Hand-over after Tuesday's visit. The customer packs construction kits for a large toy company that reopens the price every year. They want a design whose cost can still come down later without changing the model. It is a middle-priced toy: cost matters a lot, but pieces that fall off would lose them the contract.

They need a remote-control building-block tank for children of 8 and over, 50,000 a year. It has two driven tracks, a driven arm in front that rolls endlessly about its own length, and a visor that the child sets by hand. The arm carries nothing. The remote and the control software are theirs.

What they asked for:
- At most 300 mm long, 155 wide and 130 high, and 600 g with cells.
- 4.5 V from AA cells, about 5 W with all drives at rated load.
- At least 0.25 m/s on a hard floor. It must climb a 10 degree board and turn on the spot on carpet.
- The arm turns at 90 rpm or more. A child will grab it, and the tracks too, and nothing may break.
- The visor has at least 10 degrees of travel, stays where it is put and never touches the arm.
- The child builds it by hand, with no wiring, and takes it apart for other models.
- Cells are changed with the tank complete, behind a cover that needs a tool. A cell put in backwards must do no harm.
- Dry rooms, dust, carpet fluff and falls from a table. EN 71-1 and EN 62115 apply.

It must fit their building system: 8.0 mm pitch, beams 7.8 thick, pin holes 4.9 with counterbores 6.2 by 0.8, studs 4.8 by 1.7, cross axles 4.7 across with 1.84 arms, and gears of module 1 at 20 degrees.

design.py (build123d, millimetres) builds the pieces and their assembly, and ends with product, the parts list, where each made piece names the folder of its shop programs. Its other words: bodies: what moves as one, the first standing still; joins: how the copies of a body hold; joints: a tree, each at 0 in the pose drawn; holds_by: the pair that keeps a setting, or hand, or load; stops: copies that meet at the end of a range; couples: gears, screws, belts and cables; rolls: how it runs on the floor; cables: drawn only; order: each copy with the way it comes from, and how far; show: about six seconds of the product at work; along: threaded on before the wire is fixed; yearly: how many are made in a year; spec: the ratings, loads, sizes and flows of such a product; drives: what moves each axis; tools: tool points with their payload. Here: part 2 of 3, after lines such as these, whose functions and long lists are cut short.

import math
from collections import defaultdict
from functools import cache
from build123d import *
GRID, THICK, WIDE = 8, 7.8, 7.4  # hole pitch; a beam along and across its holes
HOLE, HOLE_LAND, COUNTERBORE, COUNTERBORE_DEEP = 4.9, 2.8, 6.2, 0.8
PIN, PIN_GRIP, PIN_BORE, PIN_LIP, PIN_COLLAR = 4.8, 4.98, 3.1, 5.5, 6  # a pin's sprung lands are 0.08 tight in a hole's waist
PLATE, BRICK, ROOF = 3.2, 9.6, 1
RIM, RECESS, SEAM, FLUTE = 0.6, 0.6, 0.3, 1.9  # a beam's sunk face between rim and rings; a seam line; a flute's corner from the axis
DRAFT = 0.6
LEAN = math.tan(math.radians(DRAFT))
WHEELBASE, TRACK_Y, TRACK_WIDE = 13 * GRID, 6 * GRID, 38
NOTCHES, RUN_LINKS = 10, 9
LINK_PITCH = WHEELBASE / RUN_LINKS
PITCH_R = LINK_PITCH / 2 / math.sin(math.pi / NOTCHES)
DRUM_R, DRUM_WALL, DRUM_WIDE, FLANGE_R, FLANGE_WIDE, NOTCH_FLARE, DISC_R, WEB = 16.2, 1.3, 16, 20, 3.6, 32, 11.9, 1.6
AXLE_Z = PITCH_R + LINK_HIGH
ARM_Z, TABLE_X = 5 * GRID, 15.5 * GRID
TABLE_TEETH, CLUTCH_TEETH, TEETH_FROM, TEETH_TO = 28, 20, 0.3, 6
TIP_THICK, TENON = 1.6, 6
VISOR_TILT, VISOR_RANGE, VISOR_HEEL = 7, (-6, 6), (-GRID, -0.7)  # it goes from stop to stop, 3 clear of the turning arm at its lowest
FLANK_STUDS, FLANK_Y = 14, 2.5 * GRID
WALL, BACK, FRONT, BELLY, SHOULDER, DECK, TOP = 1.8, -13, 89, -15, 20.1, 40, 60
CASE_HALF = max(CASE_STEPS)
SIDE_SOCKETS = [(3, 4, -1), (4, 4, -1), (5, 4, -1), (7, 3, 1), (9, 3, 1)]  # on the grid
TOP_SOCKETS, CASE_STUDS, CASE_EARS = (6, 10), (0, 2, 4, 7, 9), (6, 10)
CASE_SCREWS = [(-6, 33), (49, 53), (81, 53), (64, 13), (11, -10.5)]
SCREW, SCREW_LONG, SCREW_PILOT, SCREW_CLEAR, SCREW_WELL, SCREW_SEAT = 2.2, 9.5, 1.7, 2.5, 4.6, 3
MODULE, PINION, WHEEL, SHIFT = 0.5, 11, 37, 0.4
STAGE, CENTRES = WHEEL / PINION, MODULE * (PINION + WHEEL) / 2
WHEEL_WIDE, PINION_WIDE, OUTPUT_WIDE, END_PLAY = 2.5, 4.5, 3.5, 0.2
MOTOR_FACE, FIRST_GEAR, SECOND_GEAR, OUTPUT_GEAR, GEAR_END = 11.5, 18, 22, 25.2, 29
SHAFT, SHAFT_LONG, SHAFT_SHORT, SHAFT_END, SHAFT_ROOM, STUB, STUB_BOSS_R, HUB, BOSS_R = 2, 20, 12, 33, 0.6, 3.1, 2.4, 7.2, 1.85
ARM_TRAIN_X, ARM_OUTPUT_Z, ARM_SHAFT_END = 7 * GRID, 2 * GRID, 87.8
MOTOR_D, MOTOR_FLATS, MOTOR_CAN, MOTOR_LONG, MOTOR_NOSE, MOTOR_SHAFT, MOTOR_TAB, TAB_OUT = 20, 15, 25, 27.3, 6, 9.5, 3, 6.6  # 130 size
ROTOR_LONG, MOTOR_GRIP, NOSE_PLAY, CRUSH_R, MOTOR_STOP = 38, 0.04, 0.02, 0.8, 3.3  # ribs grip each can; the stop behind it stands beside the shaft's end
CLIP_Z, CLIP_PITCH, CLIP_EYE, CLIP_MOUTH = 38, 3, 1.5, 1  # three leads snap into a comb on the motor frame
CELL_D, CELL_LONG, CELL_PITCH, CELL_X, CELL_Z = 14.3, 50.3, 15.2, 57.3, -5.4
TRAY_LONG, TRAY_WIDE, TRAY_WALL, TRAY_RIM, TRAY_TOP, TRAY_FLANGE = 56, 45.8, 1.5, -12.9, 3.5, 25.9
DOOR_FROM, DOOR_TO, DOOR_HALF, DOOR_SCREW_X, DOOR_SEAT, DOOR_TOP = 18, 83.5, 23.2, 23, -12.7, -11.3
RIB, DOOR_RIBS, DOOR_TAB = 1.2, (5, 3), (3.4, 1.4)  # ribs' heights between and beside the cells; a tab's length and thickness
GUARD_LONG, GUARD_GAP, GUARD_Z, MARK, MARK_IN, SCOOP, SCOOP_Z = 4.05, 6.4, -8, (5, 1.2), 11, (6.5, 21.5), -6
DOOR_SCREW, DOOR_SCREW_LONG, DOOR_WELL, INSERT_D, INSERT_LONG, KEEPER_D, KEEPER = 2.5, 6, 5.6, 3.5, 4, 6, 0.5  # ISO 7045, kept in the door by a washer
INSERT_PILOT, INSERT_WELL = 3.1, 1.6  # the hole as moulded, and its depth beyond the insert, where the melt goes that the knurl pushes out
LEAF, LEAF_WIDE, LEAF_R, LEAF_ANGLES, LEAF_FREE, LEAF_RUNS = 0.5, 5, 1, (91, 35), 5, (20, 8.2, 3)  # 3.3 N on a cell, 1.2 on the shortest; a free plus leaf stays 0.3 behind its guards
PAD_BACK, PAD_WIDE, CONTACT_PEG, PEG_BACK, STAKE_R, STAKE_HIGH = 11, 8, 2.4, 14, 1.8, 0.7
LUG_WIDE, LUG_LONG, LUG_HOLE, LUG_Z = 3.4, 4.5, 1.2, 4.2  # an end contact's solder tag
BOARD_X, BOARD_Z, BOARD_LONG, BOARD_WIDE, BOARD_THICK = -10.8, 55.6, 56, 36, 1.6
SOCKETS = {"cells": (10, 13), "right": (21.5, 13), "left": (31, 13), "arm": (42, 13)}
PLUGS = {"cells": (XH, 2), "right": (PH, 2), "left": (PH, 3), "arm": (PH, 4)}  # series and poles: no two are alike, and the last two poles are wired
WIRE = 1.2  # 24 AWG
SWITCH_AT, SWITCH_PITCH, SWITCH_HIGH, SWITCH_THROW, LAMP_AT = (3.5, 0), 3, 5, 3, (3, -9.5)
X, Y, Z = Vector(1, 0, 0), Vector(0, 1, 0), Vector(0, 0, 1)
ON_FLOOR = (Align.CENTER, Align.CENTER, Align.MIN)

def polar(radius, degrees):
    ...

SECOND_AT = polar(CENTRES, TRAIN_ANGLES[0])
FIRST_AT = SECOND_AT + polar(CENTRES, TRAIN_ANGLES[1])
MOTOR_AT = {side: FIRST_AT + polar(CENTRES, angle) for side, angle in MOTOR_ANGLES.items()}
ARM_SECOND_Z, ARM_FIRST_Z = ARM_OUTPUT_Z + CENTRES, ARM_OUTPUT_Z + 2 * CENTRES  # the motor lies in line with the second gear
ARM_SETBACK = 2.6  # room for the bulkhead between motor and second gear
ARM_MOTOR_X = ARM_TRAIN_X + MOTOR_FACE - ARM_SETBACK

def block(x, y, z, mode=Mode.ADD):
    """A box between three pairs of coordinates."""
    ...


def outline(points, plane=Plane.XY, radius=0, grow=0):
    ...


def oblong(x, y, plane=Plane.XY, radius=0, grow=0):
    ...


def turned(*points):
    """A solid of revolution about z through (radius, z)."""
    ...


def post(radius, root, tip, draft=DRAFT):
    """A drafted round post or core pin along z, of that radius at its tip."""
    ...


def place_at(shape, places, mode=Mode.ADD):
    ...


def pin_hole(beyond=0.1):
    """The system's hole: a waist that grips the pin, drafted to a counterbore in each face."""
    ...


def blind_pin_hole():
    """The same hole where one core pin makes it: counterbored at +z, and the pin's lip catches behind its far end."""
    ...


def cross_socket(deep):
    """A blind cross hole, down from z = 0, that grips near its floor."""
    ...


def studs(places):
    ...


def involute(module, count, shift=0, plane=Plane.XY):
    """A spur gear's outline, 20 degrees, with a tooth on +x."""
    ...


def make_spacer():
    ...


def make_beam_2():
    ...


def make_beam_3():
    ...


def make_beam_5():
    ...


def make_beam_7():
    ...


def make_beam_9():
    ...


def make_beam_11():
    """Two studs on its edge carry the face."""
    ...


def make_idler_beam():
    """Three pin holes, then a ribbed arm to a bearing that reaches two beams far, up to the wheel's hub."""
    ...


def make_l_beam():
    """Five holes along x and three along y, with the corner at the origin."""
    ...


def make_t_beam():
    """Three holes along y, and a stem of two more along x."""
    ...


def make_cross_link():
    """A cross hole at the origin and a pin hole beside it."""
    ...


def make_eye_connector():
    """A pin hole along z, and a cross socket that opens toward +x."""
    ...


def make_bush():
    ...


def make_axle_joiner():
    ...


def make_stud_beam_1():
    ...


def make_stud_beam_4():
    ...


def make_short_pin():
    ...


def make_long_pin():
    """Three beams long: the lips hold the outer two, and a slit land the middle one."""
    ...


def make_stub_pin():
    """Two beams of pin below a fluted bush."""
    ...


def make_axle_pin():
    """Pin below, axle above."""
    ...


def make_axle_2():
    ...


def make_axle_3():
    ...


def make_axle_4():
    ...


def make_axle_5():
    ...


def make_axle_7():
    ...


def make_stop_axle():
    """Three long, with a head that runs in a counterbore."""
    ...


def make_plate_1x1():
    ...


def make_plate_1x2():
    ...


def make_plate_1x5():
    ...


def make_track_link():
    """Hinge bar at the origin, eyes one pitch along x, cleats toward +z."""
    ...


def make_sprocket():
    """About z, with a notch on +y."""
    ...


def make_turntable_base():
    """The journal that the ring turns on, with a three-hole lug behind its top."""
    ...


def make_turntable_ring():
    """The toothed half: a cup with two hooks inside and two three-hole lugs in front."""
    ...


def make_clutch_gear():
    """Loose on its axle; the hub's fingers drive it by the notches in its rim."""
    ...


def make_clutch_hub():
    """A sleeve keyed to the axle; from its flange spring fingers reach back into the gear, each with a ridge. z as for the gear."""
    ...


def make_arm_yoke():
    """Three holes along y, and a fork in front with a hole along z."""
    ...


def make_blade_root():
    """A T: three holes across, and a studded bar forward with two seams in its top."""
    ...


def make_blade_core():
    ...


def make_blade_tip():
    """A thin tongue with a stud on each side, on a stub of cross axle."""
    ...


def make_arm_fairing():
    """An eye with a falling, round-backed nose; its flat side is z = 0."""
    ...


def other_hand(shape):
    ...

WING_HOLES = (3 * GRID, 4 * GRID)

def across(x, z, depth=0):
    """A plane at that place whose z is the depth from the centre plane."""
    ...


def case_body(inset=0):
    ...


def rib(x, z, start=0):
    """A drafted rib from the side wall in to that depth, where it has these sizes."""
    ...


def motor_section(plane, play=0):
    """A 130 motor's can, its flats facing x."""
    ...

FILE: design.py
def case_pins(side):
    """The holes that are cored from outside: pin sockets, the output's bearing and the screws' wells."""
    with BuildPart() as part:
        place_at(blind_pin_hole(), [across(i * GRID, k * GRID, j * GRID) for i, j, k in SIDE_SOCKETS])
        place_at(post(HUB / 2 + 0.1, CASE_HALF + 1, GEAR_END + END_PLAY), [across(0, 0)])
        screws = [across(*at) for at in CASE_SCREWS]
        place_at(post(SCREW_WELL / 2, CASE_HALF, SCREW_SEAT if side < 0 else SCREW_LONG), screws)
        if side < 0:
            place_at(post(SCREW_CLEAR / 2, SCREW_SEAT, 1.2), screws)
    return part.part


def case_ears():
    return [across(i * GRID, 8 * GRID, 2 * GRID) for i in CASE_EARS]


def top_sockets():
    return [(i * GRID, -3 * GRID, 2 * GRID) for i in TOP_SOCKETS]


def shell(side):
    """Half of the power block's case. The arm's gears lie on the parting plane, half in each shell."""
    arm = lambda depth: ARM_TRAIN_X + depth
    shaft_room = lambda long: (ARM_SHAFT_END - long - SHAFT_ROOM / 2, ARM_SHAFT_END + SHAFT_ROOM / 2)
    bulkhead = (arm(SECOND_GEAR) - 3, arm(SECOND_GEAR) - 0.5)
    first_seat = (ARM_SHAFT_END - SHAFT_LONG - 1.5, arm(FIRST_GEAR) - ARM_SETBACK - 0.4)
    motor_z = (ARM_SECOND_Z - MOTOR_FLATS / 2 - 2, ARM_SECOND_Z + MOTOR_FLATS / 2 + 2)
    motor_back, board_end = ARM_MOTOR_X - MOTOR_LONG, BOARD_X + BOARD_LONG
    tray_back = CELL_X - TRAY_LONG / 2 - TRAY_WALL
    screws = [across(*at) for at in CASE_SCREWS]
    with BuildPart() as room:
        add(case_body(WALL))
        with BuildPart(mode=Mode.SUBTRACT):
            # bosses for the track gears, the stop behind the other side's motor, sockets and screws
            for at, radius, start in ((Vector(), HUB / 2 + 1.6, GEAR_END), (SECOND_AT, BOSS_R + 0.2, GEAR_END), (FIRST_AT, BOSS_R + 0.2, FIRST_GEAR + WHEEL_WIDE + PINION_WIDE)):
                place_at(post(radius, CASE_HALF, start + END_PLAY), [across(at.X, at.Y)])
            place_at(post(1.5, CASE_HALF, MOTOR_LONG - MOTOR_FACE + END_PLAY), [across(MOTOR_AT[-side].X, MOTOR_AT[-side].Y + MOTOR_STOP)])
            for i, j, k in SIDE_SOCKETS:
                place_at(post(HOLE / 2 + 1, CASE_HALF, j * GRID - THICK / 2 + COUNTERBORE_DEEP), [across(i * GRID, k * GRID)])
            for x, y, z in top_sockets():
                add(rib((x - HOLE / 2 - 1.1, x + HOLE / 2 + 1.1), (z - THICK / 2 + COUNTERBORE_DEEP + 0.1, SHOULDER - 1), -y - HOLE / 2 - 1.1))
            place_at(post(SCREW_WELL / 2 + 1.2, CASE_HALF, 0), screws)
            # bulkheads of the arm's gears, and its motor's cradle
            add(rib((arm(GEAR_END) + END_PLAY + 0.1, FRONT), (ARM_OUTPUT_Z - 7, ARM_FIRST_Z + 5)))
            add(rib(bulkhead, (ARM_OUTPUT_Z - 3.5, ARM_FIRST_Z - 5)))
            add(rib(first_seat, (ARM_FIRST_Z - 2.5, ARM_FIRST_Z + 2.5)))
            add(rib((ARM_MOTOR_X + 0.15, ARM_MOTOR_X + 1.75), (ARM_SECOND_Z - 6, ARM_SECOND_Z + 6)))
            add(rib((motor_back - 1.4, motor_back - 0.15), (ARM_SECOND_Z - 4.5, ARM_SECOND_Z + 4.5)))
            for back in (6, 18):
                add(rib((ARM_MOTOR_X - back - 0.8, ARM_MOTOR_X - back + 0.8), motor_z))
            # grooves for the board and the tray
            for z in ((BOARD_Z + 0.15, TOP), (BOARD_Z - BOARD_THICK - 1.45, BOARD_Z - BOARD_THICK - 0.15)):
                for x in (BOARD_X + 4, board_end - 14):
                    add(rib((x, x + 6), z, BOARD_WIDE / 2 - 1.5))
            add(rib((tray_back + 20, DOOR_TO - 3), (TRAY_RIM + TRAY_WALL + 0.2, TRAY_RIM + TRAY_WALL + 1.5), TRAY_WIDE / 2 + TRAY_WALL + 0.4))
            add(rib((tray_back - 1.7, tray_back - 0.3), (-1.5, TRAY_TOP), TRAY_WIDE / 2 - 3))
    with BuildPart() as part:
        add(case_body())
        add(room.part, mode=Mode.SUBTRACT)
        studs([across(i * GRID, 6 * GRID, FLANK_Y) for i in CASE_STUDS])
        for ear in case_ears():
            with BuildSketch(ear.offset(-THICK / 2)):
                Circle(WIDE / 2)
                add(oblong((-WIDE / 2, WIDE / 2), (-GRID / 2 - 1, 0)))
            extrude(amount=THICK, taper=DRAFT)
        place_at(pin_hole(), case_ears(), Mode.SUBTRACT)
        place_at(blind_pin_hole(), top_sockets(), Mode.SUBTRACT)
        add(case_pins(side), mode=Mode.SUBTRACT)
        # room for the pins' lips behind the sockets
        for i, j, k in SIDE_SOCKETS:
            place_at(post(PIN_LIP / 2 + 0.15, (j - 1) * GRID, j * GRID - THICK / 2 + COUNTERBORE_DEEP + 0.05), [across(i * GRID, k * GRID)], Mode.SUBTRACT)
        for x, y, z in top_sockets():
            extrude(oblong((x - 3, x + 3), (z - 4.6, z - 2.9), Plane.XZ.offset(FLANK_Y)), -y + PIN_LIP / 2 + 0.1 - FLANK_Y, taper=DRAFT, mode=Mode.SUBTRACT)
        for at, start in ((SECOND_AT, GEAR_END), (FIRST_AT, FIRST_GEAR + WHEEL_WIDE + PINION_WIDE)):
            place_at(post(SHAFT / 2 + 0.01, start, SHAFT_END + SHAFT_ROOM / 2), [across(at.X, at.Y)], Mode.SUBTRACT)
        # each screw boss is piloted in its mate
        if side < 0:
            place_at(turned((0, -1), (2.2, -1), (2, 1.2), (0, 1.2)), screws, Mode.SUBTRACT)
        else:
            place_at(turned((0, 0), (2.08, 0), (1.9, -1.1), (0, -1.1)), screws)
            place_at(post(SCREW_PILOT / 2 - 0.05, -1.2, SCREW_LONG - SCREW_SEAT + 1.5), screws, Mode.SUBTRACT)
        # half bores along x
        for z, d, x in ((ARM_OUTPUT_Z, HUB + 0.2, (arm(GEAR_END), FRONT + 1)), (ARM_OUTPUT_Z, STUB + 0.2, (bulkhead[0] - 1, bulkhead[1] + 1)),
                        (ARM_SECOND_Z, SHAFT + 0.04, shaft_room(SHAFT_SHORT)), (ARM_FIRST_Z, SHAFT + 0.04, shaft_room(SHAFT_LONG)),
                        (ARM_SECOND_Z, MOTOR_NOSE + 2 * NOSE_PLAY, (ARM_MOTOR_X - 1, ARM_MOTOR_X + 3)), (ARM_SECOND_Z, SHAFT + 1.2, (motor_back - 2, motor_back))):
            with Locations(Plane((x[0], 0, z), Y, X)):
                Cylinder(d / 2, x[1] - x[0], align=ON_FLOOR, mode=Mode.SUBTRACT)
        with BuildPart(mode=Mode.SUBTRACT):  # the case screws draw the cradle tight on the can
            with Locations(Plane((ARM_MOTOR_X, 0, ARM_SECOND_Z), Z, -X)):
                Cylinder(MOTOR_D / 2 - MOTOR_GRIP, MOTOR_CAN - 2, align=ON_FLOOR)
            extrude(oblong((0, ARM_MOTOR_X + 1), (ARM_SECOND_Z - MOTOR_FLATS / 2 - 0.11, ARM_SECOND_Z + MOTOR_FLATS / 2 + 0.11), Plane.XZ), MOTOR_D, taper=DRAFT, mode=Mode.INTERSECT)
        # openings for the door, the switch and the lamp
        extrude(oblong((DOOR_FROM - 0.4, DOOR_TO + 0.4), (BELLY - 1, BELLY + WALL + 0.6), Plane.XZ), DOOR_HALF + 0.2, taper=DRAFT, mode=Mode.SUBTRACT)
        knob_z = BOARD_Z - BOARD_THICK - SWITCH_HIGH / 2
        extrude(oblong((BACK - 1, BACK + WALL + 1), (knob_z - 1.9, knob_z + 1.9), Plane.XZ), SWITCH_THROW + 2.5, taper=DRAFT, mode=Mode.SUBTRACT)
        if side > 0:
            extrude(oblong((BACK - 1, BACK + WALL + 1), (knob_z + 0.4, knob_z + 2.5), Plane.XZ), 1 - LAMP_AT[1], taper=DRAFT, mode=Mode.SUBTRACT)
    return part.part


def make_right_shell():
    return shell(-1)


def make_left_shell():
    return other_hand(shell(1))


def motor_pocket(side):
    """The room of that side's motor, open toward the other side: a close hole for its nose, and four crush ribs that grip the can's front."""
    at, mouth = MOTOR_AT[side], MOTOR_FACE - 2
    axis = Plane((at.X, 0, at.Y), X, side * Y)
    crush_rib = post(CRUSH_R - LEAN * (mouth + MOTOR_FACE), MOTOR_FACE, -mouth)
    with BuildPart() as part:
        extrude(motor_section(axis.offset(-mouth), 0.1 + LEAN * (mouth + MOTOR_FACE)), mouth + MOTOR_FACE, taper=DRAFT)
        place_at(crush_rib, [axis.location * Pos(polar(MOTOR_D / 2 + CRUSH_R - MOTOR_GRIP, angle)) for angle in (55, 125, 235, 305)], Mode.SUBTRACT)
        place_at(post(MOTOR_NOSE / 2 + NOSE_PLAY, 0, MOTOR_FACE + 1.6), [axis])
    return part.part


CLIP_EYES = [Vector(MOTOR_AT[1].X + k * CLIP_PITCH, 0, CLIP_Z) for k in (-1, 0, 1)]


def make_motor_frame():
    """A web between the two track gear trains, with a sleeve for each motor, bosses for the shafts and a comb for the leads."""
    with BuildPart() as part:
        corners = [(-4, -4), (4, -4), (MOTOR_AT[1].X, MOTOR_AT[1].Y - 8), (MOTOR_AT[1].X, MOTOR_AT[1].Y + 6), (MOTOR_AT[-1].X, MOTOR_AT[-1].Y + 6), (-4, 8)]
        extrude(outline(corners, Plane.XZ, 2), WEB / 2, both=True)
        with BuildSketch(Plane.XZ):
            add(oblong((CLIP_EYES[0].X - 2, CLIP_EYES[-1].X + 2), (MOTOR_AT[1].Y, CLIP_Z + 2), radius=0.5))
            with Locations([(eye.X, eye.Z) for eye in CLIP_EYES]):
                Circle(CLIP_EYE / 2, mode=Mode.SUBTRACT)
                Rectangle(CLIP_MOUTH, GRID, align=(Align.CENTER, Align.MIN), mode=Mode.SUBTRACT)
        extrude(amount=WEB / 2, both=True)
        for side in (-1, 1):
            out = lambda at, way=side: Plane((at.X, 0, at.Y), X, way * Y)
            extrude(motor_section(out(MOTOR_AT[side]), 1.5), MOTOR_FACE + 1.5, taper=DRAFT)
            extrude(motor_section(out(MOTOR_AT[side], -side), 1.5), MOTOR_FACE - 2, taper=DRAFT)
            for at, end in ((FIRST_AT, FIRST_GEAR), (SECOND_AT, SECOND_GEAR)):
                place_at(post(BOSS_R, 0, end - END_PLAY, 0.8), [out(at)])
            place_at(post(STUB_BOSS_R, 0, SECOND_GEAR - 0.3), [out(Vector())])
        for side in (-1, 1):
            out = lambda at: Plane((at.X, 0, at.Y), X, side * Y)
            add(motor_pocket(side), mode=Mode.SUBTRACT)
            for at, end in ((FIRST_AT, FIRST_GEAR), (SECOND_AT, SECOND_GEAR)):
                place_at(post(SHAFT / 2 + 0.01, end, SHAFT_END - SHAFT_LONG - SHAFT_ROOM / 2, 0.7), [out(at)], Mode.SUBTRACT)
            place_at(post(STUB / 2 + 0.09 - LEAN * (SECOND_GEAR - WEB / 2), SECOND_GEAR, WEB / 2), [out(Vector())], Mode.SUBTRACT)
    return part.part


def make_motor_pinion():
    with BuildPart() as part:
        extrude(involute(MODULE, PINION, SHIFT), PINION_WIDE, dir=Z)
        bore = SHAFT / 2 - 0.04  # pressed on the shaft's knurl
        add(turned((0, 0), (bore + 0.2, 0), (bore, 0.3), (bore, PINION_WIDE), (0, PINION_WIDE)), mode=Mode.SUBTRACT)
    return part.part


def compound_gear(collar=0, nose=0):
    end, bore, land = WHEEL_WIDE + collar + PINION_WIDE + nose, SHAFT / 2 + 0.06, WHEEL_WIDE + PINION_WIDE
    with BuildPart() as part:
        extrude(involute(MODULE, WHEEL, -SHIFT), WHEEL_WIDE, dir=Z)
        extrude(involute(MODULE, PINION, SHIFT, Plane.XY.offset(WHEEL_WIDE + collar)), PINION_WIDE, dir=Z)
        if collar:
            add(post(MODULE * (PINION / 2 + 1.4), WHEEL_WIDE, WHEEL_WIDE + collar, 1))
            add(post(BOSS_R + 0.1, end - nose, end, 1))
        add(turned((3.6, 0), (7.3, 0), (7.2, 1), (3.7, 1)), mode=Mode.SUBTRACT)
        Cylinder(bore, land, align=ON_FLOOR, mode=Mode.SUBTRACT)
        if end > land:
            add(post(bore, end, land), mode=Mode.SUBTRACT)
    return part.part


def make_compound_gear():
    return compound_gear()


def make_long_gear():
    """The arm's first gear: its pinion reaches past the bulkhead."""
    return compound_gear(ARM_SETBACK, GEAR_END - FIRST_GEAR - WHEEL_WIDE - PINION_WIDE)


def make_output_gear():
    """A wheel with a cross socket in its hub and a stub behind; z counts from the wheel's inner face."""
    end, thrust, back = CASE_HALF - OUTPUT_GEAR, GEAR_END - OUTPUT_GEAR, SECOND_GEAR - 0.1 - OUTPUT_GEAR
    with BuildPart() as part:
        extrude(involute(MODULE, WHEEL, -SHIFT), OUTPUT_WIDE, dir=Z)
        add(turned((0, back - 3.5), (STUB / 2 - 0.3, back - 3.5), (STUB / 2 - 0.04, back - 3.2), (STUB / 2, back), (BOSS_R, back), (BOSS_R + 0.04, 0), (HUB / 2 + 1.2, 0), (HUB / 2 + 1.2, thrust),
                   (HUB / 2, thrust), (HUB / 2 - LEAN * (end - thrust), end - 0.3), (HUB / 2 - 0.35, end), (0, end)))
        add(turned((5, OUTPUT_WIDE), (7.3, OUTPUT_WIDE), (7.2, 1.6), (5.1, 1.6)), mode=Mode.SUBTRACT)
        place_at(cross_socket(THICK), [(0, 0, end)], Mode.SUBTRACT)
    return part.part


# The contacts hang from the tray's top, two pegs a bridge; x counts from the end wall inward

LEAF_X = 3.8  # where the leaf's bend begins
CONTACTS = [(end, end * k * CELL_PITCH) for end in (-1, 1) for k in (-1, 0, 1)]  # which end, y
CELLS = {-CELL_PITCH: 1, 0: -1, CELL_PITCH: 1}  # y: the way that its plus points


def contact_x(end, inward):
    return CELL_X + end * (TRAY_LONG / 2 - inward)


def plus_guard():
    """A rib beside a plus leaf, from the end wall at x = 0: a cell's pip passes it, a flat end doesn't. Its foot is ramped."""
    roof = TRAY_TOP - TRAY_WALL + 0.1
    with BuildPart() as part:
        extrude(oblong((-0.5, GUARD_LONG), (-RIB / 2, RIB / 2), Plane((0, 0, roof), X, -Z)), roof - TRAY_RIM, taper=DRAFT)
        extrude(outline([(-1, roof), (GUARD_LONG + 1, roof), (GUARD_LONG + 1, GUARD_Z + 0.5), (-1, GUARD_Z - 2.5)], Plane.XZ), RIB, both=True, mode=Mode.INTERSECT)
    return part.part


def insert_hole(staked):
    """The insert's hole from its mouth, as (radius, depth): as moulded, with a lead-in, or after the hot insert has melted its way in."""
    floor, pilot, bore = INSERT_LONG + INSERT_WELL, INSERT_PILOT / 2, INSERT_D / 2 - 0.03
    if staked:
        return [(bore, 0), (bore, INSERT_LONG), (DOOR_SCREW / 2 + 0.05, INSERT_LONG), (DOOR_SCREW / 2 + 0.05, floor - 0.4), (0, floor - 0.4)]
    return [(bore + 0.2, 0), (pilot, 0.6), (pilot, floor), (0, floor)]


def make_cell_tray(staked=True):
    """Three bays that open downward, with an ear for the door screw's insert, and for each contact a window and a peg that is heat-staked over it.
    Each bay has guards at its plus end and polarity marks in its floor; the outer bays have a scoop for a finger."""
    peg_r, seat = CONTACT_PEG / 2 - 0.04, LEAF + 0.01
    head = [(peg_r, seat), (STAKE_R, seat), (STAKE_R, seat + STAKE_HIGH)] if staked else [(peg_r, seat + STAKE_HIGH * (STAKE_R / peg_r) ** 2)]
    x0, x1, half = CELL_X - TRAY_LONG / 2, CELL_X + TRAY_LONG / 2, TRAY_WIDE / 2
    rim, high = Plane.XY.offset(TRAY_RIM), TRAY_TOP - TRAY_RIM
    roof, ear, insert = TRAY_TOP - TRAY_WALL + 0.1, DOOR_TOP + 0.2, DOOR_TOP + KEEPER
    with BuildPart() as part:
        extrude(oblong((x0, x1), (-half, half), rim, 1.5, TRAY_WALL), high, taper=DRAFT)
        extrude(oblong((x0 + 2, x1 - 2), (-TRAY_FLANGE, TRAY_FLANGE), rim), TRAY_WALL)
        extrude(oblong((DOOR_SCREW_X - 4.4, x0), (-4.4, 4.4), Plane.XY.offset(ear), 1), TRAY_WALL)
        place_at(post(INSERT_D, ear, insert + INSERT_LONG + INSERT_WELL + 1.2), [(DOOR_SCREW_X, 0)])
        block((DOOR_SCREW_X, x0), (-0.6, 0.6), (ear, insert + INSERT_LONG))
        extrude(oblong((x0, x1), (-half, half), rim), roof - TRAY_RIM, taper=DRAFT, mode=Mode.SUBTRACT)
        for way in (-1, 1):  # dividers
            extrude(oblong((x0 + 6, x1 - 6), (way * CELL_PITCH / 2 - 0.7, way * CELL_PITCH / 2 + 0.7), Plane((0, 0, roof), X, -Z)), roof - CELL_Z - 2.5, taper=DRAFT)
        for end, y in CONTACTS:
            block((contact_x(end, 0.25), contact_x(end, LEAF_X + 1)), (y - LEAF_WIDE / 2 - 0.2, y + LEAF_WIDE / 2 + 0.2), (roof - 0.1, TRAY_TOP), Mode.SUBTRACT)
            place_at(turned((0, 0), (peg_r, 0), *head, (0, head[-1][1])), [(contact_x(end, LEAF_X + PEG_BACK), y, TRAY_TOP)])
        for y, plus in CELLS.items():
            place_at(plus_guard(), [Plane((contact_x(plus, 0), y + way * (GUARD_GAP + RIB) / 2, 0), -plus * X, Z) for way in (-1, 1)])
            with BuildSketch(Plane.XY.offset(roof)):
                with Locations([(contact_x(end, MARK_IN), y) for end in (-1, 1)]):
                    Rectangle(*MARK, rotation=90)
                with Locations((contact_x(plus, MARK_IN), y)):
                    Rectangle(*MARK)
            extrude(amount=SEAM, mode=Mode.SUBTRACT)
        for way in (-1, 1):
            scoop = [(way * SCOOP[0], TRAY_RIM - 2), (way * (SCOOP[0] + 0.5), SCOOP_Z), (way * (SCOOP[1] - 0.5), SCOOP_Z), (way * SCOOP[1], TRAY_RIM - 2)]
            extrude(outline(scoop, Plane.YZ.offset(x0), 1.5), TRAY_WALL + 0.3, both=True, mode=Mode.SUBTRACT)
        place_at(turned((0, ear), (KEEPER_D / 2 + 0.15, ear), (KEEPER_D / 2 + 0.15, insert), *[(r, insert + z) for r, z in insert_hole(staked)]), [(DOOR_SCREW_X, 0)], Mode.SUBTRACT)
        block((x1 - 1, x1 + 2), (3.3, CELL_PITCH - 3.3), (TRAY_RIM, TRAY_RIM + 2.4), Mode.SUBTRACT)  # room for the door's tabs
        block((x1 - 1, x1 + 2), (-3.3, 3.3 - CELL_PITCH), (TRAY_RIM, TRAY_RIM + 2.4), Mode.SUBTRACT)
    return part.part


def door_rib(x, high):
    """A drafted rib along x on the door's inner face, ramped at both ends."""
    inner = BELLY + WALL
    with BuildPart() as part:
        extrude(oblong(x, (-RIB / 2, RIB / 2), Plane.XY.offset(inner)), high, taper=DRAFT)
        extrude(outline([(x[0] - 1, inner), (x[0] + high, inner + high), (x[1] - high, inner + high), (x[1] + 1, inner)], Plane.XZ), RIB, both=True, mode=Mode.INTERSECT)
    return part.part


def make_cell_door():
    """Flush in the belly: two tabs in front and a sunk screw behind. Cross ribs keep the cells up, and long ribs between and beside them carry their weight in a fall."""
    inner, (tab_long, tab_thick) = BELLY + WALL, DOOR_TAB
    with BuildPart() as part:
        extrude(oblong((DOOR_FROM, DOOR_TO), (-DOOR_HALF, DOOR_HALF), Plane.XY.offset(BELLY), 0.5), WALL)
        for way in (-1, 1):
            block((DOOR_TO - 3, DOOR_TO + tab_long), (way * 4, way * (CELL_PITCH - 4)), (inner + 0.2, inner + 0.2 + tab_thick))
            block((DOOR_TO - 3, DOOR_TO), (way * 4, way * (CELL_PITCH - 4)), (inner, inner + 0.2))
            block((CELL_X + way * 14 - RIB / 2, CELL_X + way * 14 + RIB / 2), (-DOOR_HALF + 1.5, DOOR_HALF - 1.5), (inner, CELL_Z - CELL_D / 2 - 0.1))
            place_at(door_rib((DOOR_FROM + 1, DOOR_TO + tab_long - 1), DOOR_RIBS[0]), [(0, way * CELL_PITCH / 2)])
            place_at(door_rib((contact_x(-1, 1), DOOR_TO - 1), DOOR_RIBS[1]), [(0, way * (DOOR_HALF - 1.4))])
        block((DOOR_TO, DOOR_TO + tab_long), (-DOOR_HALF, DOOR_HALF), (inner, inner + 0.2), Mode.SUBTRACT)
        with Locations((DOOR_SCREW_X, 0, inner)):
            Cylinder(DOOR_WELL / 2 + 1.4, DOOR_TOP - inner, align=ON_FLOOR)
        clear = DOOR_SCREW / 2 + 0.2
        place_at(turned((0, BELLY), (DOOR_WELL / 2, BELLY), (DOOR_WELL / 2, DOOR_SEAT), (clear, DOOR_SEAT), (clear, DOOR_TOP), (0, DOOR_TOP)), [(DOOR_SCREW_X, 0)], Mode.SUBTRACT)
    return part.part


def leaf_profile():
    """A contact's side view: its flange lies on z = 0 toward +x, and the leaf hangs down to a knee that meets the cell."""
    flange, leg, tip = LEAF_RUNS
    first, second = LEAF_ANGLES
    with BuildSketch(Plane.XZ) as sketch:
        with BuildLine():
            line = Line((flange, LEAF / 2), (0, LEAF / 2))
            for angle, run in ((first, leg), (-second, tip)):
                bend = JernArc(line @ 1, line % 1, LEAF_R + LEAF / 2, angle)
                line = Line(bend @ 1, bend @ 1 + (bend % 1) * run)
        trace(line_width=LEAF)
    return sketch.sketch


def contact(count):
    """That many leaves, a cell pitch apart, on one pad; each springs over its whole length from the peg."""
    span = (count - 1) * CELL_PITCH
    with BuildPart() as part:
        for k in range(count):
            extrude(Pos(0, k * CELL_PITCH) * leaf_profile(), LEAF_WIDE / 2, dir=Y, both=True)
        block((PAD_BACK, LEAF_RUNS[0]), (-PAD_WIDE / 2, span + PAD_WIDE / 2), (0, LEAF))
        with Locations([(PEG_BACK, k * CELL_PITCH) for k in range(count)]):
            Hole(CONTACT_PEG / 2)
    return part.part


LUG_X = LEAF_RUNS[0] + LEAF_R + LEAF / 2


def make_end_contact():
    """Its wire is soldered into a tag that stands up clear of the tray and of the peg."""
    with BuildPart() as part:
        add(contact(1))
        with BuildSketch(Plane.XZ):
            with BuildLine():
                bend = JernArc((LEAF_RUNS[0], LEAF / 2), (1, 0), LEAF_R + LEAF / 2, 90)
                Line(bend @ 1, bend @ 1 + (0, LUG_LONG))
            trace(line_width=LEAF)
        extrude(amount=LUG_WIDE / 2, both=True)
        with Locations(Plane((LUG_X, 0, LUG_Z), Y, X)):
            Cylinder(LUG_HOLE / 2, 2 * LEAF, mode=Mode.SUBTRACT)
    return part.part


def make_bridge_contact():
    return contact(2)


def make_receiver_board():
    with BuildPart() as part:
        extrude(oblong((0, BOARD_LONG), (-BOARD_WIDE / 2, BOARD_WIDE / 2)), BOARD_THICK)
    return part.part


# Bought parts

def make_motor():
    """130 size: the front face is z = 0, with two solder tabs behind the can."""
    with BuildPart() as part:
        extrude(motor_section(Plane.XY), -MOTOR_CAN)
        add(turned((0, -MOTOR_LONG), (5, -MOTOR_LONG), (5, -1), (MOTOR_NOSE / 2, -1), (MOTOR_NOSE / 2, 1.6), (0, 1.6)))
        for way in (-1, 1):
            block((way * MOTOR_TAB - 0.8, way * MOTOR_TAB + 0.8), (TAB_OUT - 0.2, TAB_OUT + 0.2), (-MOTOR_LONG, -MOTOR_CAN))
        Cylinder(SHAFT / 2 + 0.02, 2 * ROTOR_LONG, mode=Mode.SUBTRACT)
    return part.part


def make_motor_rotor():
    return turned((0, MOTOR_SHAFT - ROTOR_LONG), (SHAFT / 2, MOTOR_SHAFT - ROTOR_LONG), (SHAFT / 2, MOTOR_SHAFT), (0, MOTOR_SHAFT))


def dowel(long):
    return turned((0, 0), (0.8, 0), (SHAFT / 2, 0.2), (SHAFT / 2, long - 0.2), (0.8, long), (0, long))


def make_gear_shaft():
    return dowel(SHAFT_LONG)


def make_short_gear_shaft():
    return dowel(SHAFT_SHORT)


def make_case_screw():
    return turned((0, -SCREW_LONG), (0.2, -SCREW_LONG), (SCREW / 2, 1.76 - SCREW_LONG), (SCREW / 2, 0), (2.1, 0), (2.1, 1.06), (1.4, 1.83), (0, 1.83))


def make_door_screw():
    r = DOOR_SCREW / 2
    return turned((0, -DOOR_SCREW_LONG), (r - 0.3, -DOOR_SCREW_LONG), (r, 0.3 - DOOR_SCREW_LONG), (r, 0), (2.5, 0), (2.5, 0.94), (1.45, 2.1), (0, 2.1))


def make_door_insert():
    return turned((DOOR_SCREW / 2, 0), (INSERT_D / 2, 0), (INSERT_D / 2, -INSERT_LONG), (DOOR_SCREW / 2, -INSERT_LONG))


def make_keeper_washer():
    return turned((DOOR_SCREW / 2, 0), (KEEPER_D / 2, 0), (KEEPER_D / 2, KEEPER), (DOOR_SCREW / 2, KEEPER))


def make_cell():
    r = CELL_D / 2
    return turned((0, 0), (r - 0.4, 0), (r, 0.5), (r, 48.6), (r - 0.4, 49.1), (2.55, 49.1), (2.55, CELL_LONG), (0, CELL_LONG))


def make_power_switch():
    """An angled slide switch that stands on z = 0; its knob points to -x."""
    with BuildPart() as part:
        block((-3, 3), (-6.5, 6.5), (0, SWITCH_HIGH))
        block((-2.2, 0), (-3.05 - SWITCH_THROW / 2, 3.05 + SWITCH_THROW / 2), (0.7, SWITCH_HIGH - 0.7), Mode.SUBTRACT)
        block((-3, 0), (-1.5 - SWITCH_THROW / 2, 1.5 + SWITCH_THROW / 2), (0.95, SWITCH_HIGH - 0.95), Mode.SUBTRACT)
    return part.part


def make_switch_knob():
    with BuildPart() as part:
        block((-2.15, -0.05), (-3, 3), (0.75, SWITCH_HIGH - 0.75))
        block((-8, -2), (-1.5, 1.5), (1, SWITCH_HIGH - 1))
    return part.part


def header(series, poles):
    """Its poles lie along x; the slot in its wall keys the plug."""
    pitch, ends, wide, high, _ = series
    long = ends + (poles - 1) * pitch
    with BuildPart() as part:
        Box(long, wide, high, align=ON_FLOOR)
        extrude(oblong((-long / 2, long / 2), (-wide / 2, wide / 2), Plane.XY.offset(1.5), grow=-0.55), high, mode=Mode.SUBTRACT)
        block((-0.6, 0.6), (0, wide), (2.5, high), Mode.SUBTRACT)
    return part.part


def plug(series, poles):
    pitch, ends, wide, high, top = series
    long = ends + (poles - 1) * pitch
    with BuildPart() as part:
        for start, end, inset in ((1.5, high, 0.54), (high, top, 0.05)):
            extrude(oblong((-long / 2, long / 2), (-wide / 2, wide / 2), Plane.XY.offset(start), grow=-inset), end - start)
        block((-0.5, 0.5), (0, wide / 2 - 0.05), (3, high))
    return part.part


def make_lead_socket():
    return header(*PLUGS["right"])


def make_lead_plug():
    return plug(*PLUGS["right"])


def make_left_lead_socket():
    return header(*PLUGS["left"])


def make_left_lead_plug():
    return plug(*PLUGS["left"])


def make_arm_lead_socket():
    return header(*PLUGS["arm"])


def make_arm_lead_plug():
    return plug(*PLUGS["arm"])


def make_supply_socket():
    return header(*PLUGS["cells"])


def make_supply_plug():
    return plug(*PLUGS["cells"])


# The build, step by step: each copy's place, body, joins and way in

PLACES, BODIES, JOINS, COUPLES, JOINTS, CABLES = defaultdict(list), defaultdict(list, hull=[]), [], [], [], []
HULL = Pos(0, 0, AXLE_Z)
SIDES = {-1: "right", 1: "left"}
CLEAR = 170  # a move that takes any piece clear of the tank
stack = [[]]  # the order, and any groups that are being built aside


def at(i, j, k, z=Z, x=X):
    """A place on the grid, counted from the middle of the rear axle."""
    return HULL * Location(Plane((i * GRID, j * GRID, k * GRID), x, z))


def step(names, way, **more):
    how = {"path": [tuple(move) for move in way]} if isinstance(way, list) else {"from": tuple(way), "travel": CLEAR}
    stack[-1].append({"put": names, **how, **more})


def copy(piece, place, body="hull", **joined):
    PLACES[piece].append(place)
    name = f"{piece}-{len(PLACES[piece])}"
    BODIES[body].append(name)
    JOINS.extend([name, other, kind] for kind, others in joined.items() for other in others)
    return name


def put(piece, place, way, body="hull", **joined):
    name = copy(piece, place, body, **joined)
    step([name], way)
    return name


def long_pin(place, way, outer, middle, inner, body="hull", piece="Long pin"):
    """Pushed through three holes: its lands are tight in each, and its leading lips snap behind the last."""
    return put(piece, place, way, body, snap=[inner], press=[name for name in (outer, middle) if name != inner])


def begin_group():
    stack.append([])


def put_group(name, way, **more):
    steps = stack.pop()
    stack[-1].append({"group": name, "steps": steps})
    step(["@" + name], way, **more)


def hinge(name, place, axis):
    JOINTS.append({"name": name, "type": "hinge", "on": "hull", "moves": name, "at": tuple(place.position), "axis": tuple(axis)})

def gear_train(name, output, planes, turn, setback=0, **joined):
    """A motor and three stages; planes: of the output, second gear, first gear and motor. Gives the copies of that train by what they are."""
    turns = [0]
    for wheel, pinion in zip(planes, planes[1:]):  # each pinion has a gap where the wheel has a tooth
        to = wheel.to_local_coords(pinion.origin)
        line = math.degrees(math.atan2(to.Y, to.X))
        turns.append(line + 180 - (180 - (line - turns[-1]) * WHEEL) / PINION)
    depths = (OUTPUT_GEAR, SECOND_GEAR, FIRST_GEAR - setback, MOTOR_FACE + MOTOR_SHAFT - PINION_WIDE - setback)
    seats = [HULL * Location(plane) * Pos(0, 0, depth) * Rot(0, 0, angle) for plane, depth, angle in zip(planes, depths, turns)]
    bodies = [output, f"{name} second gear", f"{name} first gear", f"{name} motor"]
    pieces = ["Output gear", "Compound gear", "Long gear" if setback else "Compound gear", "Motor pinion"]
    can = HULL * Location(planes[3]) * Pos(0, 0, MOTOR_FACE - setback) * Rot(0, 0, turn)
    motor = [copy("Motor", can, **joined), copy("Motor rotor", can, bodies[3])]
    gears = [copy(piece, seat, body) for piece, seat, body in zip(pieces, seats, bodies)]
    JOINS.append([gears[3], motor[1], "press"])
    for k, (body, seat) in enumerate(zip(bodies, seats)):
        hinge(body, seat, X if setback else Y)
        if k:
            COUPLES.append({"follows": body, "drive": bodies[k - 1], "ratio": -STAGE, "between": [gears[k], gears[k - 1]]})
    return dict(zip(("output", "second", "first", "pinion"), gears), motor=motor)


def rolled_in(plane, mate):
    """The way of a wheel that is set against the pinion above (1) or below it (-1), and rolled on it down into its half bores."""
    pitch_point = plane.origin + Z * (AXLE_Z + mate * MODULE * WHEEL / 2)
    return {"way": [(-1.5 * mate * Z).rotate(Axis.X, -35 * mate), -Y * CLEAR], "turn": {"at": tuple(pitch_point), "axis": tuple(X), "angle": -19 * mate}}


def crimp(socket, pole):
    """Where the wire enters that pole of a plug: -1 is plus."""
    (x, y), ((pitch, *_, top), poles) = SOCKETS[socket], PLUGS[socket]
    return Vector(BOARD_X + x + (poles - 2 + pole) * pitch / 2, -y, BOARD_Z - BOARD_THICK - top)


def lead(socket, pole, *points):
    """A wire from its solder point, through (place, direction), up into its plug."""
    through = [["hull", tuple(Vector(p) + Z * AXLE_Z), tuple(way.normalized())] for p, way in (*points, (crimp(socket, pole), Z))]
    CABLES.append({"d": WIRE, "finish": "red plastic" if pole < 0 else "black plastic", "through": through})


# At the factory: the power block is built up piece by piece in the left shell, which lies open
left_shell = put("Left shell", HULL, -Y)
frame = copy("Motor frame", HULL)
axes = {s: [Plane((p.X, 0, p.Y), X, s * Y) for p in (Vector(), SECOND_AT, FIRST_AT, MOTOR_AT[s])] for s in SIDES}
trains = {side: gear_train(side, f"{side} sprocket", axes[s], 180 * (s > 0), press=[frame]) for s, side in SIDES.items()}
shafts = {side: [copy("Gear shaft", HULL * Location(plane.offset(SHAFT_END - SHAFT_LONG))) for plane in axes[s][1:3]] for s, side in SIDES.items()}
for name in (*shafts["left"], *(trains["left"][gear] for gear in ("output", "second", "first"))):
    step([name], -Y)
begin_group()
step([frame], Z)
for s, side in SIDES.items():
    step(trains[side]["motor"], -s * Y)
    step([trains[side]["pinion"]], s * Y)
put_group("track motors", -Y)
for name in (*shafts["right"], *(trains["right"][gear] for gear in ("first", "second", "output"))):
    step([name], -Y)

begin_group()
tray = put("Cell tray", HULL, Z)
door_screw_at = lambda z: HULL * Location(Plane((DOOR_SCREW_X, 0, z), X, -Z))
put("Door insert", door_screw_at(DOOR_TOP + KEEPER), -Z, press=[tray])  # heat-set: its knurl is melted in
for end in (-1, 1):
    for piece, y in (("End contact", end * CELL_PITCH), ("Bridge contact", 0)):
        put(piece, HULL * Location(Plane((contact_x(end, LEAF_X), y, TRAY_TOP), -end * X, Z)), Z, stake=[tray])
put_group("tray", -Y)

# The arm's gears are laid in their half bores one by one, each rolling into mesh with the one before
planes = [Plane((ARM_TRAIN_X, 0, z), Y, X) for z in (ARM_OUTPUT_Z, ARM_SECOND_Z, ARM_FIRST_Z, ARM_SECOND_Z)]
trains["arm"] = gear_train("arm", "arm axle", planes, 90, ARM_SETBACK)
begin_group()
step(trains["arm"]["motor"], -X)
step([trains["arm"]["pinion"]], X)
put_group("arm motor", -Y)
for gear, piece, long, plane, mate in (("first", "Gear shaft", SHAFT_LONG, planes[2], -1), ("second", "Short gear shaft", SHAFT_SHORT, planes[1], 1)):
    begin_group()
    step([trains["arm"][gear]], X)
    put(piece, HULL * Location(plane.offset(ARM_SHAFT_END - long - ARM_TRAIN_X)), X)
    put_group(f"arm {gear} gear", **rolled_in(plane, mate))
step([trains["arm"]["output"]], **rolled_in(planes[0], 1))

begin_group()
BOARD = HULL * Location(Plane((BOARD_X, 0, BOARD_Z), X, -Z))
board = put("Receiver board", BOARD, Z)
switch_place = BOARD * Pos(*SWITCH_AT, BOARD_THICK)
switch, knob = copy("Power switch", switch_place, solder=[board]), copy("Switch knob", switch_place * Pos(0, SWITCH_THROW / 2), "switch")
step([switch, knob], -Z)
PLUG_NAMES = {"cells": "Supply", "right": "Lead", "left": "Left lead", "arm": "Arm lead"}
sockets = {name: put(f"{kind} socket", BOARD * Pos(*SOCKETS[name], BOARD_THICK), -Z, solder=[board]) for name, kind in PLUG_NAMES.items()}
put_group("receiver", -Y)
for name, kind in PLUG_NAMES.items():  # the sockets stand out of the open shell, where finger and thumb pinch each plug home
    put(f"{kind} plug", BOARD * Pos(*SOCKETS[name], BOARD_THICK), [-Z * 6, -Y * CLEAR], press=[sockets[name]])

for pole in (-1, 1):  # each lead is soldered on before its piece goes in; those from the far side cross over in the comb, clear of all gears
    right_tab, left_tab = (Vector(MOTOR_AT[s].X + pole * MOTOR_TAB, -s * (MOTOR_LONG - 1 - MOTOR_FACE), MOTOR_AT[s].Y + TAB_OUT + 0.2) for s in SIDES)
    eye_at = CLIP_EYES[pole > 0]
    lead("right", pole, (right_tab, Z), (right_tab + (3.5, 0, 5 - pole), X), ((eye_at.X - 5, 12 + pole, CLIP_Z - 0.5), X - Y), (eye_at, -Y), (eye_at + (-5, -6.5 - pole, 1.5 + pole / 2), -X))
    lead("left", pole, (left_tab, Z))
    tab = Vector(ARM_MOTOR_X - MOTOR_LONG + 1, -TAB_OUT - 0.2, ARM_SECOND_Z + pole * MOTOR_TAB)
    lead("arm", pole, *([(tab, Z - Y / 2)] if pole > 0 else [(tab, -Y), (tab + (0, -6, 6), Z)]))
    y, riser = -pole * CELL_PITCH, ARM_MOTOR_X - MOTOR_CAN + 3.5
    lug = Vector(contact_x(-pole, LEAF_X + LUG_X), y, TRAY_TOP + LUG_Z)
    over = [((riser - 6, 9, CLIP_Z), -X - Y / 2), (CLIP_EYES[2], -Y), (CLIP_EYES[1] + (-3, -4, 3.5), -X)] if pole < 0 else [((riser - 5, y - 1, CLIP_Z + 1), -X), ((2 * GRID, y - 1, CLIP_Z + 1), -X)]
    lead("cells", pole, (lug, -X), ((riser + 5, y, lug.Z), -X), ((riser, y, 2 * GRID), Z), ((riser, y, CLIP_Z - 5), Z), *over, (crimp("cells", pole) + (4.5, -1.5 * pole, -4.5), -X))

right_shell = put("Right shell", HULL, -Y)
shells = {-1: right_shell, 1: left_shell}
for x, z in CASE_SCREWS:
    put("Case screw", HULL * Location(Plane((x, -SCREW_SEAT, z), X, -Y)), -Y)
for y, plus in CELLS.items():
    put("Cell", HULL * Location(Plane((CELL_X - plus * CELL_LONG / 2, y, CELL_Z), Y, plus * X)), -Z)
keeper = put("Keeper washer", door_screw_at(DOOR_TOP + KEEPER), -Z)
step([copy("Cell door", HULL)], polar(1, 195).rotate(Axis.X, 90), turn={"at": (DOOR_TO + 0.4, 0, AXLE_Z + BELLY + WALL), "axis": tuple(Y), "angle": -15})
put("Door screw", door_screw_at(DOOR_SEAT), -Z, press=[keeper])  # the washer bites on the thread and from then on comes off with the door

# Track frames and wheels
wheels = []
for s, side in SIDES.items():
    out = s * Y
    inner = {k: put(piece, at(i, 4 * s, k, out), out) for piece, i, k in (("Beam 3", 6, -1), ("Idler beam", 7, 0), ("Beam 3", 7, 1))}
    short = lambda i, k, into, piece="Short pin": put(piece, at(i, 4.5 * s, k, out), out, snap=[into])
    pins = [short(3, -1, shells[s]), short(4, -1, shells[s], "Short blue pin"), short(5, -1, shells[s]), short(6, -1, inner[-1]), short(7, -1, inner[-1]), short(7, 0, inner[0])]
    l_beam = put("L beam", at(7, 5 * s, -1, Y, -X), out, snap=pins)
    pins = [short(8, k, inner[k]) for k in (-1, 0, 1)]
    put("Beam 3", at(8, 5 * s, -1, Y, Z), out, snap=pins)
    hanger = put("Eye connector", at(9, 5 * s, 1, Y, -Z), out)
    for i, outer in ((7, l_beam), (9, hanger)):
        long_pin(at(i, 4 * s, 1, out), out, outer, inner[1], shells[s])
    rear = put("Axle 3", at(0, 5 * s, 0, out) * Pos(0, 0, 0.02), out, f"{side} sprocket", press=[trains[side]["output"]])
    put("Bush", at(0, 5 * s, 0, out), out, f"{side} sprocket", press=[rear])
    front = put("Stop axle", at(13, 5 * s, 0, out), [-out * 4 * GRID, X * CLEAR], f"{side} idler")
    hinge(f"{side} idler", at(13, 6 * s, 0), Y)
    for i, shaft, body in ((0, rear, f"{side} sprocket"), (13, front, f"{side} idler")):
        wheels.append([body, put("Sprocket", at(i, 6 * s, 0, out), out, body, press=[shaft])])

# Rails and nose
lift_out = lambda s: [Z * (GRID + 0.2), s * Y * CLEAR]  # past the studs on the block's side
rails, cross_pins = {}, []
for s in SIDES:
    pin = put("Short blue pin", at(10, 3 * s, 2.5, Z, Y), lift_out(s), snap=[shells[s]])
    rails[s] = put("Grey beam 9", at(5, 3 * s, 3), lift_out(s), snap=[pin])
    cross_pins.append(put("Short pin", at(13, 3 * s, 3.5), Z, snap=[rails[s]]))
cross_beam = put("Beam 7", at(13, -3, 4, Z, Y), Z, snap=cross_pins)
noses, chins = {}, {}
for s in SIDES:
    noses[s] = put("Beam 5", at(12, 2 * s, 3), -Z)
    rear_chin = put("Beam 3", at(12, 2 * s, 2), -Z, snap=[put("Short blue pin", at(14, 2 * s, 2.5), -Z, snap=[noses[s]])])
    chins[s] = put("Beam 3", at(15, 2 * s, 2), -Z, snap=[put("Short blue pin", at(16, 2 * s, 2.5), -Z, snap=[noses[s]])])
    long_pin(at(13, 2 * s, 3), Z, cross_beam, noses[s], rear_chin, piece="Long black pin")
white_beam = put("White beam 5", at(15, -2, 4, Z, Y), Z)
for s in SIDES:
    long_pin(at(15, 2 * s, 3), Z, white_beam, noses[s], chins[s])
put("T beam", at(13, 0, 5), Z, snap=[put("Short pin", at(13, s, 4.5), Z, snap=[cross_beam]) for s in SIDES])  # its stem keeps the nose from swaying

# The arm's axle in two hanging bearings, its clutch and the turntable
put("Eye connector", at(15, 0, 2, X, Z), -Z, press=[put("Stop axle", at(15, 0, 4, -Z) * Pos(0, 0, 0.1), Z)])
bearing = put("Eye connector", at(13, 0, 2, X, Z), -Z)
king_post = put("Axle 4", at(13, 0, 4.5), Z, press=[bearing])
arm_axle = put("Axle 7", at(14, 0, 2, X, Y), X, "arm axle", press=[trains["arm"]["output"]])
CLUTCH_AT = at(15.5, 0, 2, X, Y) * Pos(0, 0, TEETH_FROM)
clutch_gear = put("Clutch gear", CLUTCH_AT, X, "arm axle")  # it turns with the axle only until the detents slip
put("Clutch hub", CLUTCH_AT, X, "arm axle", press=[arm_axle])
risers = {s: put("Grey spacer", at(15, s, 5), Z) for s in SIDES}
TABLE = HULL * Pos(TABLE_X, 0, ARM_Z)
base = put("Turntable base", TABLE, X)
for s in SIDES:
    long_pin(at(15, s, 5), Z, base, risers[s], white_beam)
ring = put("Turntable ring", TABLE, X, "arm", snap=[base])
hinge("arm", TABLE, X)
COUPLES.append({"follows": "arm axle", "drive": "arm", "ratio": -TABLE_TEETH / CLUTCH_TEETH, "between": [clutch_gear, ring]})

# Neck
neck = put("Eye connector", at(13, 0, 7, Y, -Z), Z, press=[king_post])
tops, neck_links = {}, []
for s, side in SIDES.items():
    put("Teal axle joiner", at(12, 3 * s, 4.5), Z, press=[put("Axle pin", at(12, 3 * s, 3.5), Z, snap=[rails[s]])])
    joiner = put("Axle joiner", at(12, 2 * s, 4.5), Z, press=[put("Axle pin", at(12, 2 * s, 3.5), Z, snap=[noses[s]])])
    column = put("Axle 2", at(12, 2 * s, 5.5), Z, press=[joiner])
    begin_group()
    pin = put("Short pin", at(12, 1.5 * s, 7, Y), s * Y, snap=[put("Beam 2", at(12, s, 7, Y), Z)])
    put("Teal eye connector", at(12, 2 * s, 7, Y, -Z), s * Y, snap=[pin], press=[column])
    put_group(f"{side} collar", Z)
for s in SIDES:
    from_middle = [-s * Y * GRID, Z * CLEAR]
    tops[s] = put("Beam 11", at(5, s, 8, -Y), from_middle, snap=[put("Short pin", at(i, 1.5 * s, 8, Y), from_middle, snap=[shells[s]]) for i in CASE_EARS])
    neck_links.append(put("Teal cross link", at(13, 2 * s, 7, Y, Z), s * Y, snap=[put("Short pin", at(13, 1.5 * s, 8, Y), s * Y, snap=[tops[s]])]))
put("Grey axle 5", at(13, 0, 7, Y), -Y, press=neck_links)

# Head
brace = put("L beam", at(5, 0, 8, -Y), Z)  # on two pins, so the head can't rock
uprights = {5: brace, 8: brace, 11: put("White L beam", at(11, 0, 10, -Y, -X), Z), 12: put("Stud beam 1", at(12, 0, 8, -Y), Z)}
for i, upright in uprights.items():
    long_pin(at(i, 0, 8, Y), -Y, tops[-1], upright, tops[1])
crests = {s: put("Stud beam 4", at(5, s, 10, -Y), s * Y) for s in SIDES}
spacers = {s: put("Spacer", at(9, s, 10, Y), s * Y) for s in SIDES}
for i, (right, middle, left) in {5: (crests[-1], uprights[5], crests[1]), 8: (crests[-1], uprights[11], crests[1]), 9: (spacers[-1], uprights[11], spacers[1])}.items():
    long_pin(at(i, 0, 10, Y), -Y, right, middle, left)
temples = {s: put("Cross link", at(11, s, 10, Y, -X), s * Y) for s in SIDES}
put("Grey axle 3", at(11, 0, 10, Y), -Y, press=list(temples.values()))
for s in SIDES:
    seat = Pos(0, 0, THICK / 2)
    plate = put("White plate 1x2", at(6, s, 10) * seat, Z, press=[crests[s]])
    for i, way in ((6, -X), (7, X)):
        put("Teal slope 2x1", at(i, s, 10, Z, way) * seat, Z, press=[plate, crests[s]])

# The arm
begin_group()
yoke = put("Arm yoke", at(17, 0, 5), Z, "arm")
root = put("Blade root", at(18, 0, 5), X, "arm")
long_pin(at(18, 0, 5), Z, yoke, root, yoke, "arm", "Long black pin")
for s in SIDES:
    fairings = [put("Arm fairing", at(18, s, 5, way) * Pos(0, 0, GRID - THICK / 2), way, "arm") for way in (Z, -Z)]
    long_pin(at(18, s, 5), Z, fairings[0], root, fairings[1], "arm", "Long black pin")
core = put("Blade core", at(23, 0, 5), X, "arm")
tip = put("Blade tip", at(28, 0, 5), X, "arm", press=[core])
for s in SIDES:
    side_on = lambda piece, i, depth, *onto: put(piece, at(i, 0, 5, s * Y) * Pos(0, 0, depth), s * Y, "arm", press=onto)
    plate = side_on("Teal plate 1x5", 20, THICK / 2, root, core)
    side_on("Teal slope 3x1", 20, THICK / 2 + PLATE, plate)
    side_on("Teal slope 2x1", 23, THICK / 2 + PLATE, plate, side_on("Teal plate 1x1", 23, THICK / 2 + PLATE, plate))
    side_on("White slope 3x1", 25, THICK / 2, core)
    blade_nose = side_on("White slope 2x1", 28, TIP_THICK / 2, side_on("White plate 1x1", 28, TIP_THICK / 2, tip))
put_group("blade", X)
for k in (4, 6):
    long_pin(at(17, 0, k, Y), -Y, ring, yoke, ring, "arm")

# Visor: it turns on the sprung middle land of a pin through both top beams, and comes down on a second pin; its heel stops on the neck
VISOR = at(14, 0, 8) * Rot(0, VISOR_TILT, 0)
VISOR_BAR = VISOR * Pos(0, 0, GRID)
begin_group()
spine = put("Visor spine", VISOR * Location(Plane.XZ), Z, "visor")
wings = [put(f"{side.title()} wing", VISOR_BAR, s * Y, "visor") for s, side in SIDES.items()]
for x in WING_HOLES:
    long_pin(VISOR_BAR * Location(Plane((x, 0, 0), X, Y)), -Y, wings[0], spine, wings[1], "visor")
put("White slope 1x1", VISOR_BAR * Pos(GRID, 0, WIDE / 2), Z.rotate(Axis.Y, VISOR_TILT), "visor", press=[spine])
put_group("visor", Z)
visor_pin, stop_pin = (put("Long black pin", at(i, 0, 8, Y), -Y, snap=[tops[1]], press=[tops[-1]]) for i in (14, 15))

# Face: it stands on five studs and carries only itself
FACE = at(12, 0, 8) * Pos(0, 0, THICK / 2)
face = put("Cross brick", FACE * Pos(0, -GRID) * Rot(0, 0, 90), Z, press=[uprights[12], *tops.values()])
for s in SIDES:
    cheek, seat = put("Cheek brick", FACE * Pos(GRID, s * GRID), Z, press=[tops[s]]), FACE * Pos(0, s * GRID, GRID)
    put("Teal slope 2x1", seat, Z, press=[put("White plate 1x1", seat, Z, press=[face]), cheek])
put("Teal slope 3x1", FACE * Pos(0, 0, GRID), Z, press=[face])

# Tracks: each link's pegs snap end-on into the eyes of the one before, and the strip is closed round the wheels; here the links are laid on one by one
half_loop = [Vector(k * LINK_PITCH, PITCH_R) for k in range(RUN_LINKS)] + [Vector(WHEELBASE, 0) + polar(PITCH_R, 90 - 360 * k / NOTCHES) for k in range(NOTCHES // 2)]
loop = half_loop + [Vector(WHEELBASE, 0) - p for p in half_loop]
for (s, side), driver, idler in zip(SIDES.items(), wheels[::2], wheels[1::2]):
    links = []
    for a, b in zip(loop, loop[1:] + loop[:1]):
        along = Vector(b.X - a.X, 0, b.Y - a.Y).normalized()
        mates = links[-1:] + (links[:1] if len(links) == len(loop) - 1 else [])
        links.append(put("Track link", HULL * Location(Plane((a.X, s * TRACK_Y, a.Y), along, along.cross(Y))), along.cross(Y), snap=mates))
    COUPLES += [{"follows": idler[0], "drive": driver[0], "between": [idler[1], driver[1]], "belt": link} for link in links]

# Fenders, flanks and upper panels
for s, side in SIDES.items():
    out = s * Y
    pins = {i: put("Short pin", at(i, 3 * s, 3.5), lift_out(s), snap=[rails[s]]) for i in (7, 8, 9)}
    rear_fender = put(f"{side.title()} rear fender", HULL, lift_out(s), snap=[pins[7]])
    long_pin(at(6, 3 * s, 3, Z, Y), Z, rear_fender, rails[s], shells[s])
    put(f"{side.title()} front fender", HULL, lift_out(s), snap=[pins[8], pins[9]])
    layer = lambda count, i=-1, k=6, x=X: at(i, 0, k, out, x) * Pos(0, 0, FLANK_Y + count * PLATE)
    lining = put("White plate 1x14", layer(0), out, press=[shells[s]])
    backing = put("Grey plate 2x14", layer(1, k=6 + (s > 0)), out, press=[lining])
    riser = put("White plate 1x14", layer(2), out, press=[backing])
    for i in range(-1, FLANK_STUDS - 1, 2):
        put("Teal slope 2x2" if i < 0 else "White slope 2x2", layer(2, i + (s < 0), x=Z), out, press=[backing, riser])
    panel = put(f"{side.title()} panel", HULL, out, snap=[put("Short pin", at(10, 1.5 * s, 10, out), out, snap=[temples[s]])])
    put("Stub pin", at(7, 2 * s, 10, out), out, snap=[crests[s]], press=[panel])


def copies(piece, shape):
    return [place * shape for place in PLACES[piece]]


if __name__ == "__main__":
    assembly = Compound(children=[
        *copies("Right shell", make_right_shell()),  # Right shell
        *copies("Left shell", make_left_shell()),  # Left shell
        *copies("Motor frame", make_motor_frame()),  # Motor frame
        *copies("Motor pinion", make_motor_pinion()),  # Motor pinion
        *copies("Compound gear", make_compound_gear()),  # Compound gear
        *copies("Long gear", make_long_gear()),  # Long gear
        *copies("Output gear", make_output_gear()),  # Output gear
        *copies("Cell tray", make_cell_tray()),  # Cell tray
        *copies("Cell door", make_cell_door()),  # Cell door
        *copies("End contact", make_end_contact()),  # End contact
        *copies("Bridge contact", make_bridge_contact()),  # Bridge contact
        *copies("Receiver board", make_receiver_board()),  # Receiver board
        *copies("Sprocket", make_sprocket()),  # Sprocket
        *copies("Track link", make_track_link()),  # Track link
        *copies("Spacer", make_spacer()),  # Spacer
        *copies("Grey spacer", make_spacer()),  # Grey spacer
        *copies("Beam 2", make_beam_2()),  # Beam 2
        *copies("Beam 3", make_beam_3()),  # Beam 3
        *copies("Beam 5", make_beam_5()),  # Beam 5
        *copies("White beam 5", make_beam_5()),  # White beam 5
        *copies("Beam 7", make_beam_7()),  # Beam 7
        *copies("Grey beam 9", make_beam_9()),  # Grey beam 9
        *copies("Beam 11", make_beam_11()),  # Beam 11
        *copies("Idler beam", make_idler_beam()),  # Idler beam
        *copies("L beam", make_l_beam()),  # L beam
        *copies("White L beam", make_l_beam()),  # White L beam
        *copies("T beam", make_t_beam()),  # T beam
        *copies("Stud beam 1", make_stud_beam_1()),  # Stud beam 1
        *copies("Stud beam 4", make_stud_beam_4()),  # Stud beam 4
        *copies("Cross link", make_cross_link()),  # Cross link
        *copies("Teal cross link", make_cross_link()),  # Teal cross link
        *copies("Eye connector", make_eye_connector()),  # Eye connector
        *copies("Teal eye connector", make_eye_connector()),  # Teal eye connector
        *copies("Bush", make_bush()),  # Bush
        *copies("Axle joiner", make_axle_joiner()),  # Axle joiner
        *copies("Teal axle joiner", make_axle_joiner()),  # Teal axle joiner
        *copies("Short pin", make_short_pin()),  # Short pin
        *copies("Short blue pin", make_short_pin()),  # Short blue pin
        *copies("Long pin", make_long_pin()),  # Long pin
        *copies("Long black pin", make_long_pin()),  # Long black pin
        *copies("Stub pin", make_stub_pin()),  # Stub pin
        *copies("Axle pin", make_axle_pin()),  # Axle pin
        *copies("Axle 2", make_axle_2()),  # Axle 2
        *copies("Axle 3", make_axle_3()),  # Axle 3
        *copies("Grey axle 3", make_axle_3()),  # Grey axle 3
        *copies("Axle 4", make_axle_4()),  # Axle 4
        *copies("Grey axle 5", make_axle_5()),  # Grey axle 5
        *copies("Axle 7", make_axle_7()),  # Axle 7
        *copies("Stop axle", make_stop_axle()),  # Stop axle
        *copies("Clutch gear", make_clutch_gear()),  # Clutch gear
        *copies("Clutch hub", make_clutch_hub()),  # Clutch hub
        *copies("Turntable base", make_turntable_base()),  # Turntable base
        *copies("Turntable ring", make_turntable_ring()),  # Turntable ring
        *copies("Arm yoke", make_arm_yoke()),  # Arm yoke
        *copies("Arm fairing", make_arm_fairing()),  # Arm fairing
        *copies("Blade root", make_blade_root()),  # Blade root
        *copies("Blade core", make_blade_core()),  # Blade core
        *copies("Blade tip", make_blade_tip()),  # Blade tip
        *copies("White plate 1x1", make_plate_1x1()),  # White plate 1x1
        *copies("Teal plate 1x1", make_plate_1x1()),  # Teal plate 1x1
        *copies("White plate 1x2", make_plate_1x2()),  # White plate 1x2
        *copies("Teal plate 1x5", make_plate_1x5()),  # Teal plate 1x5
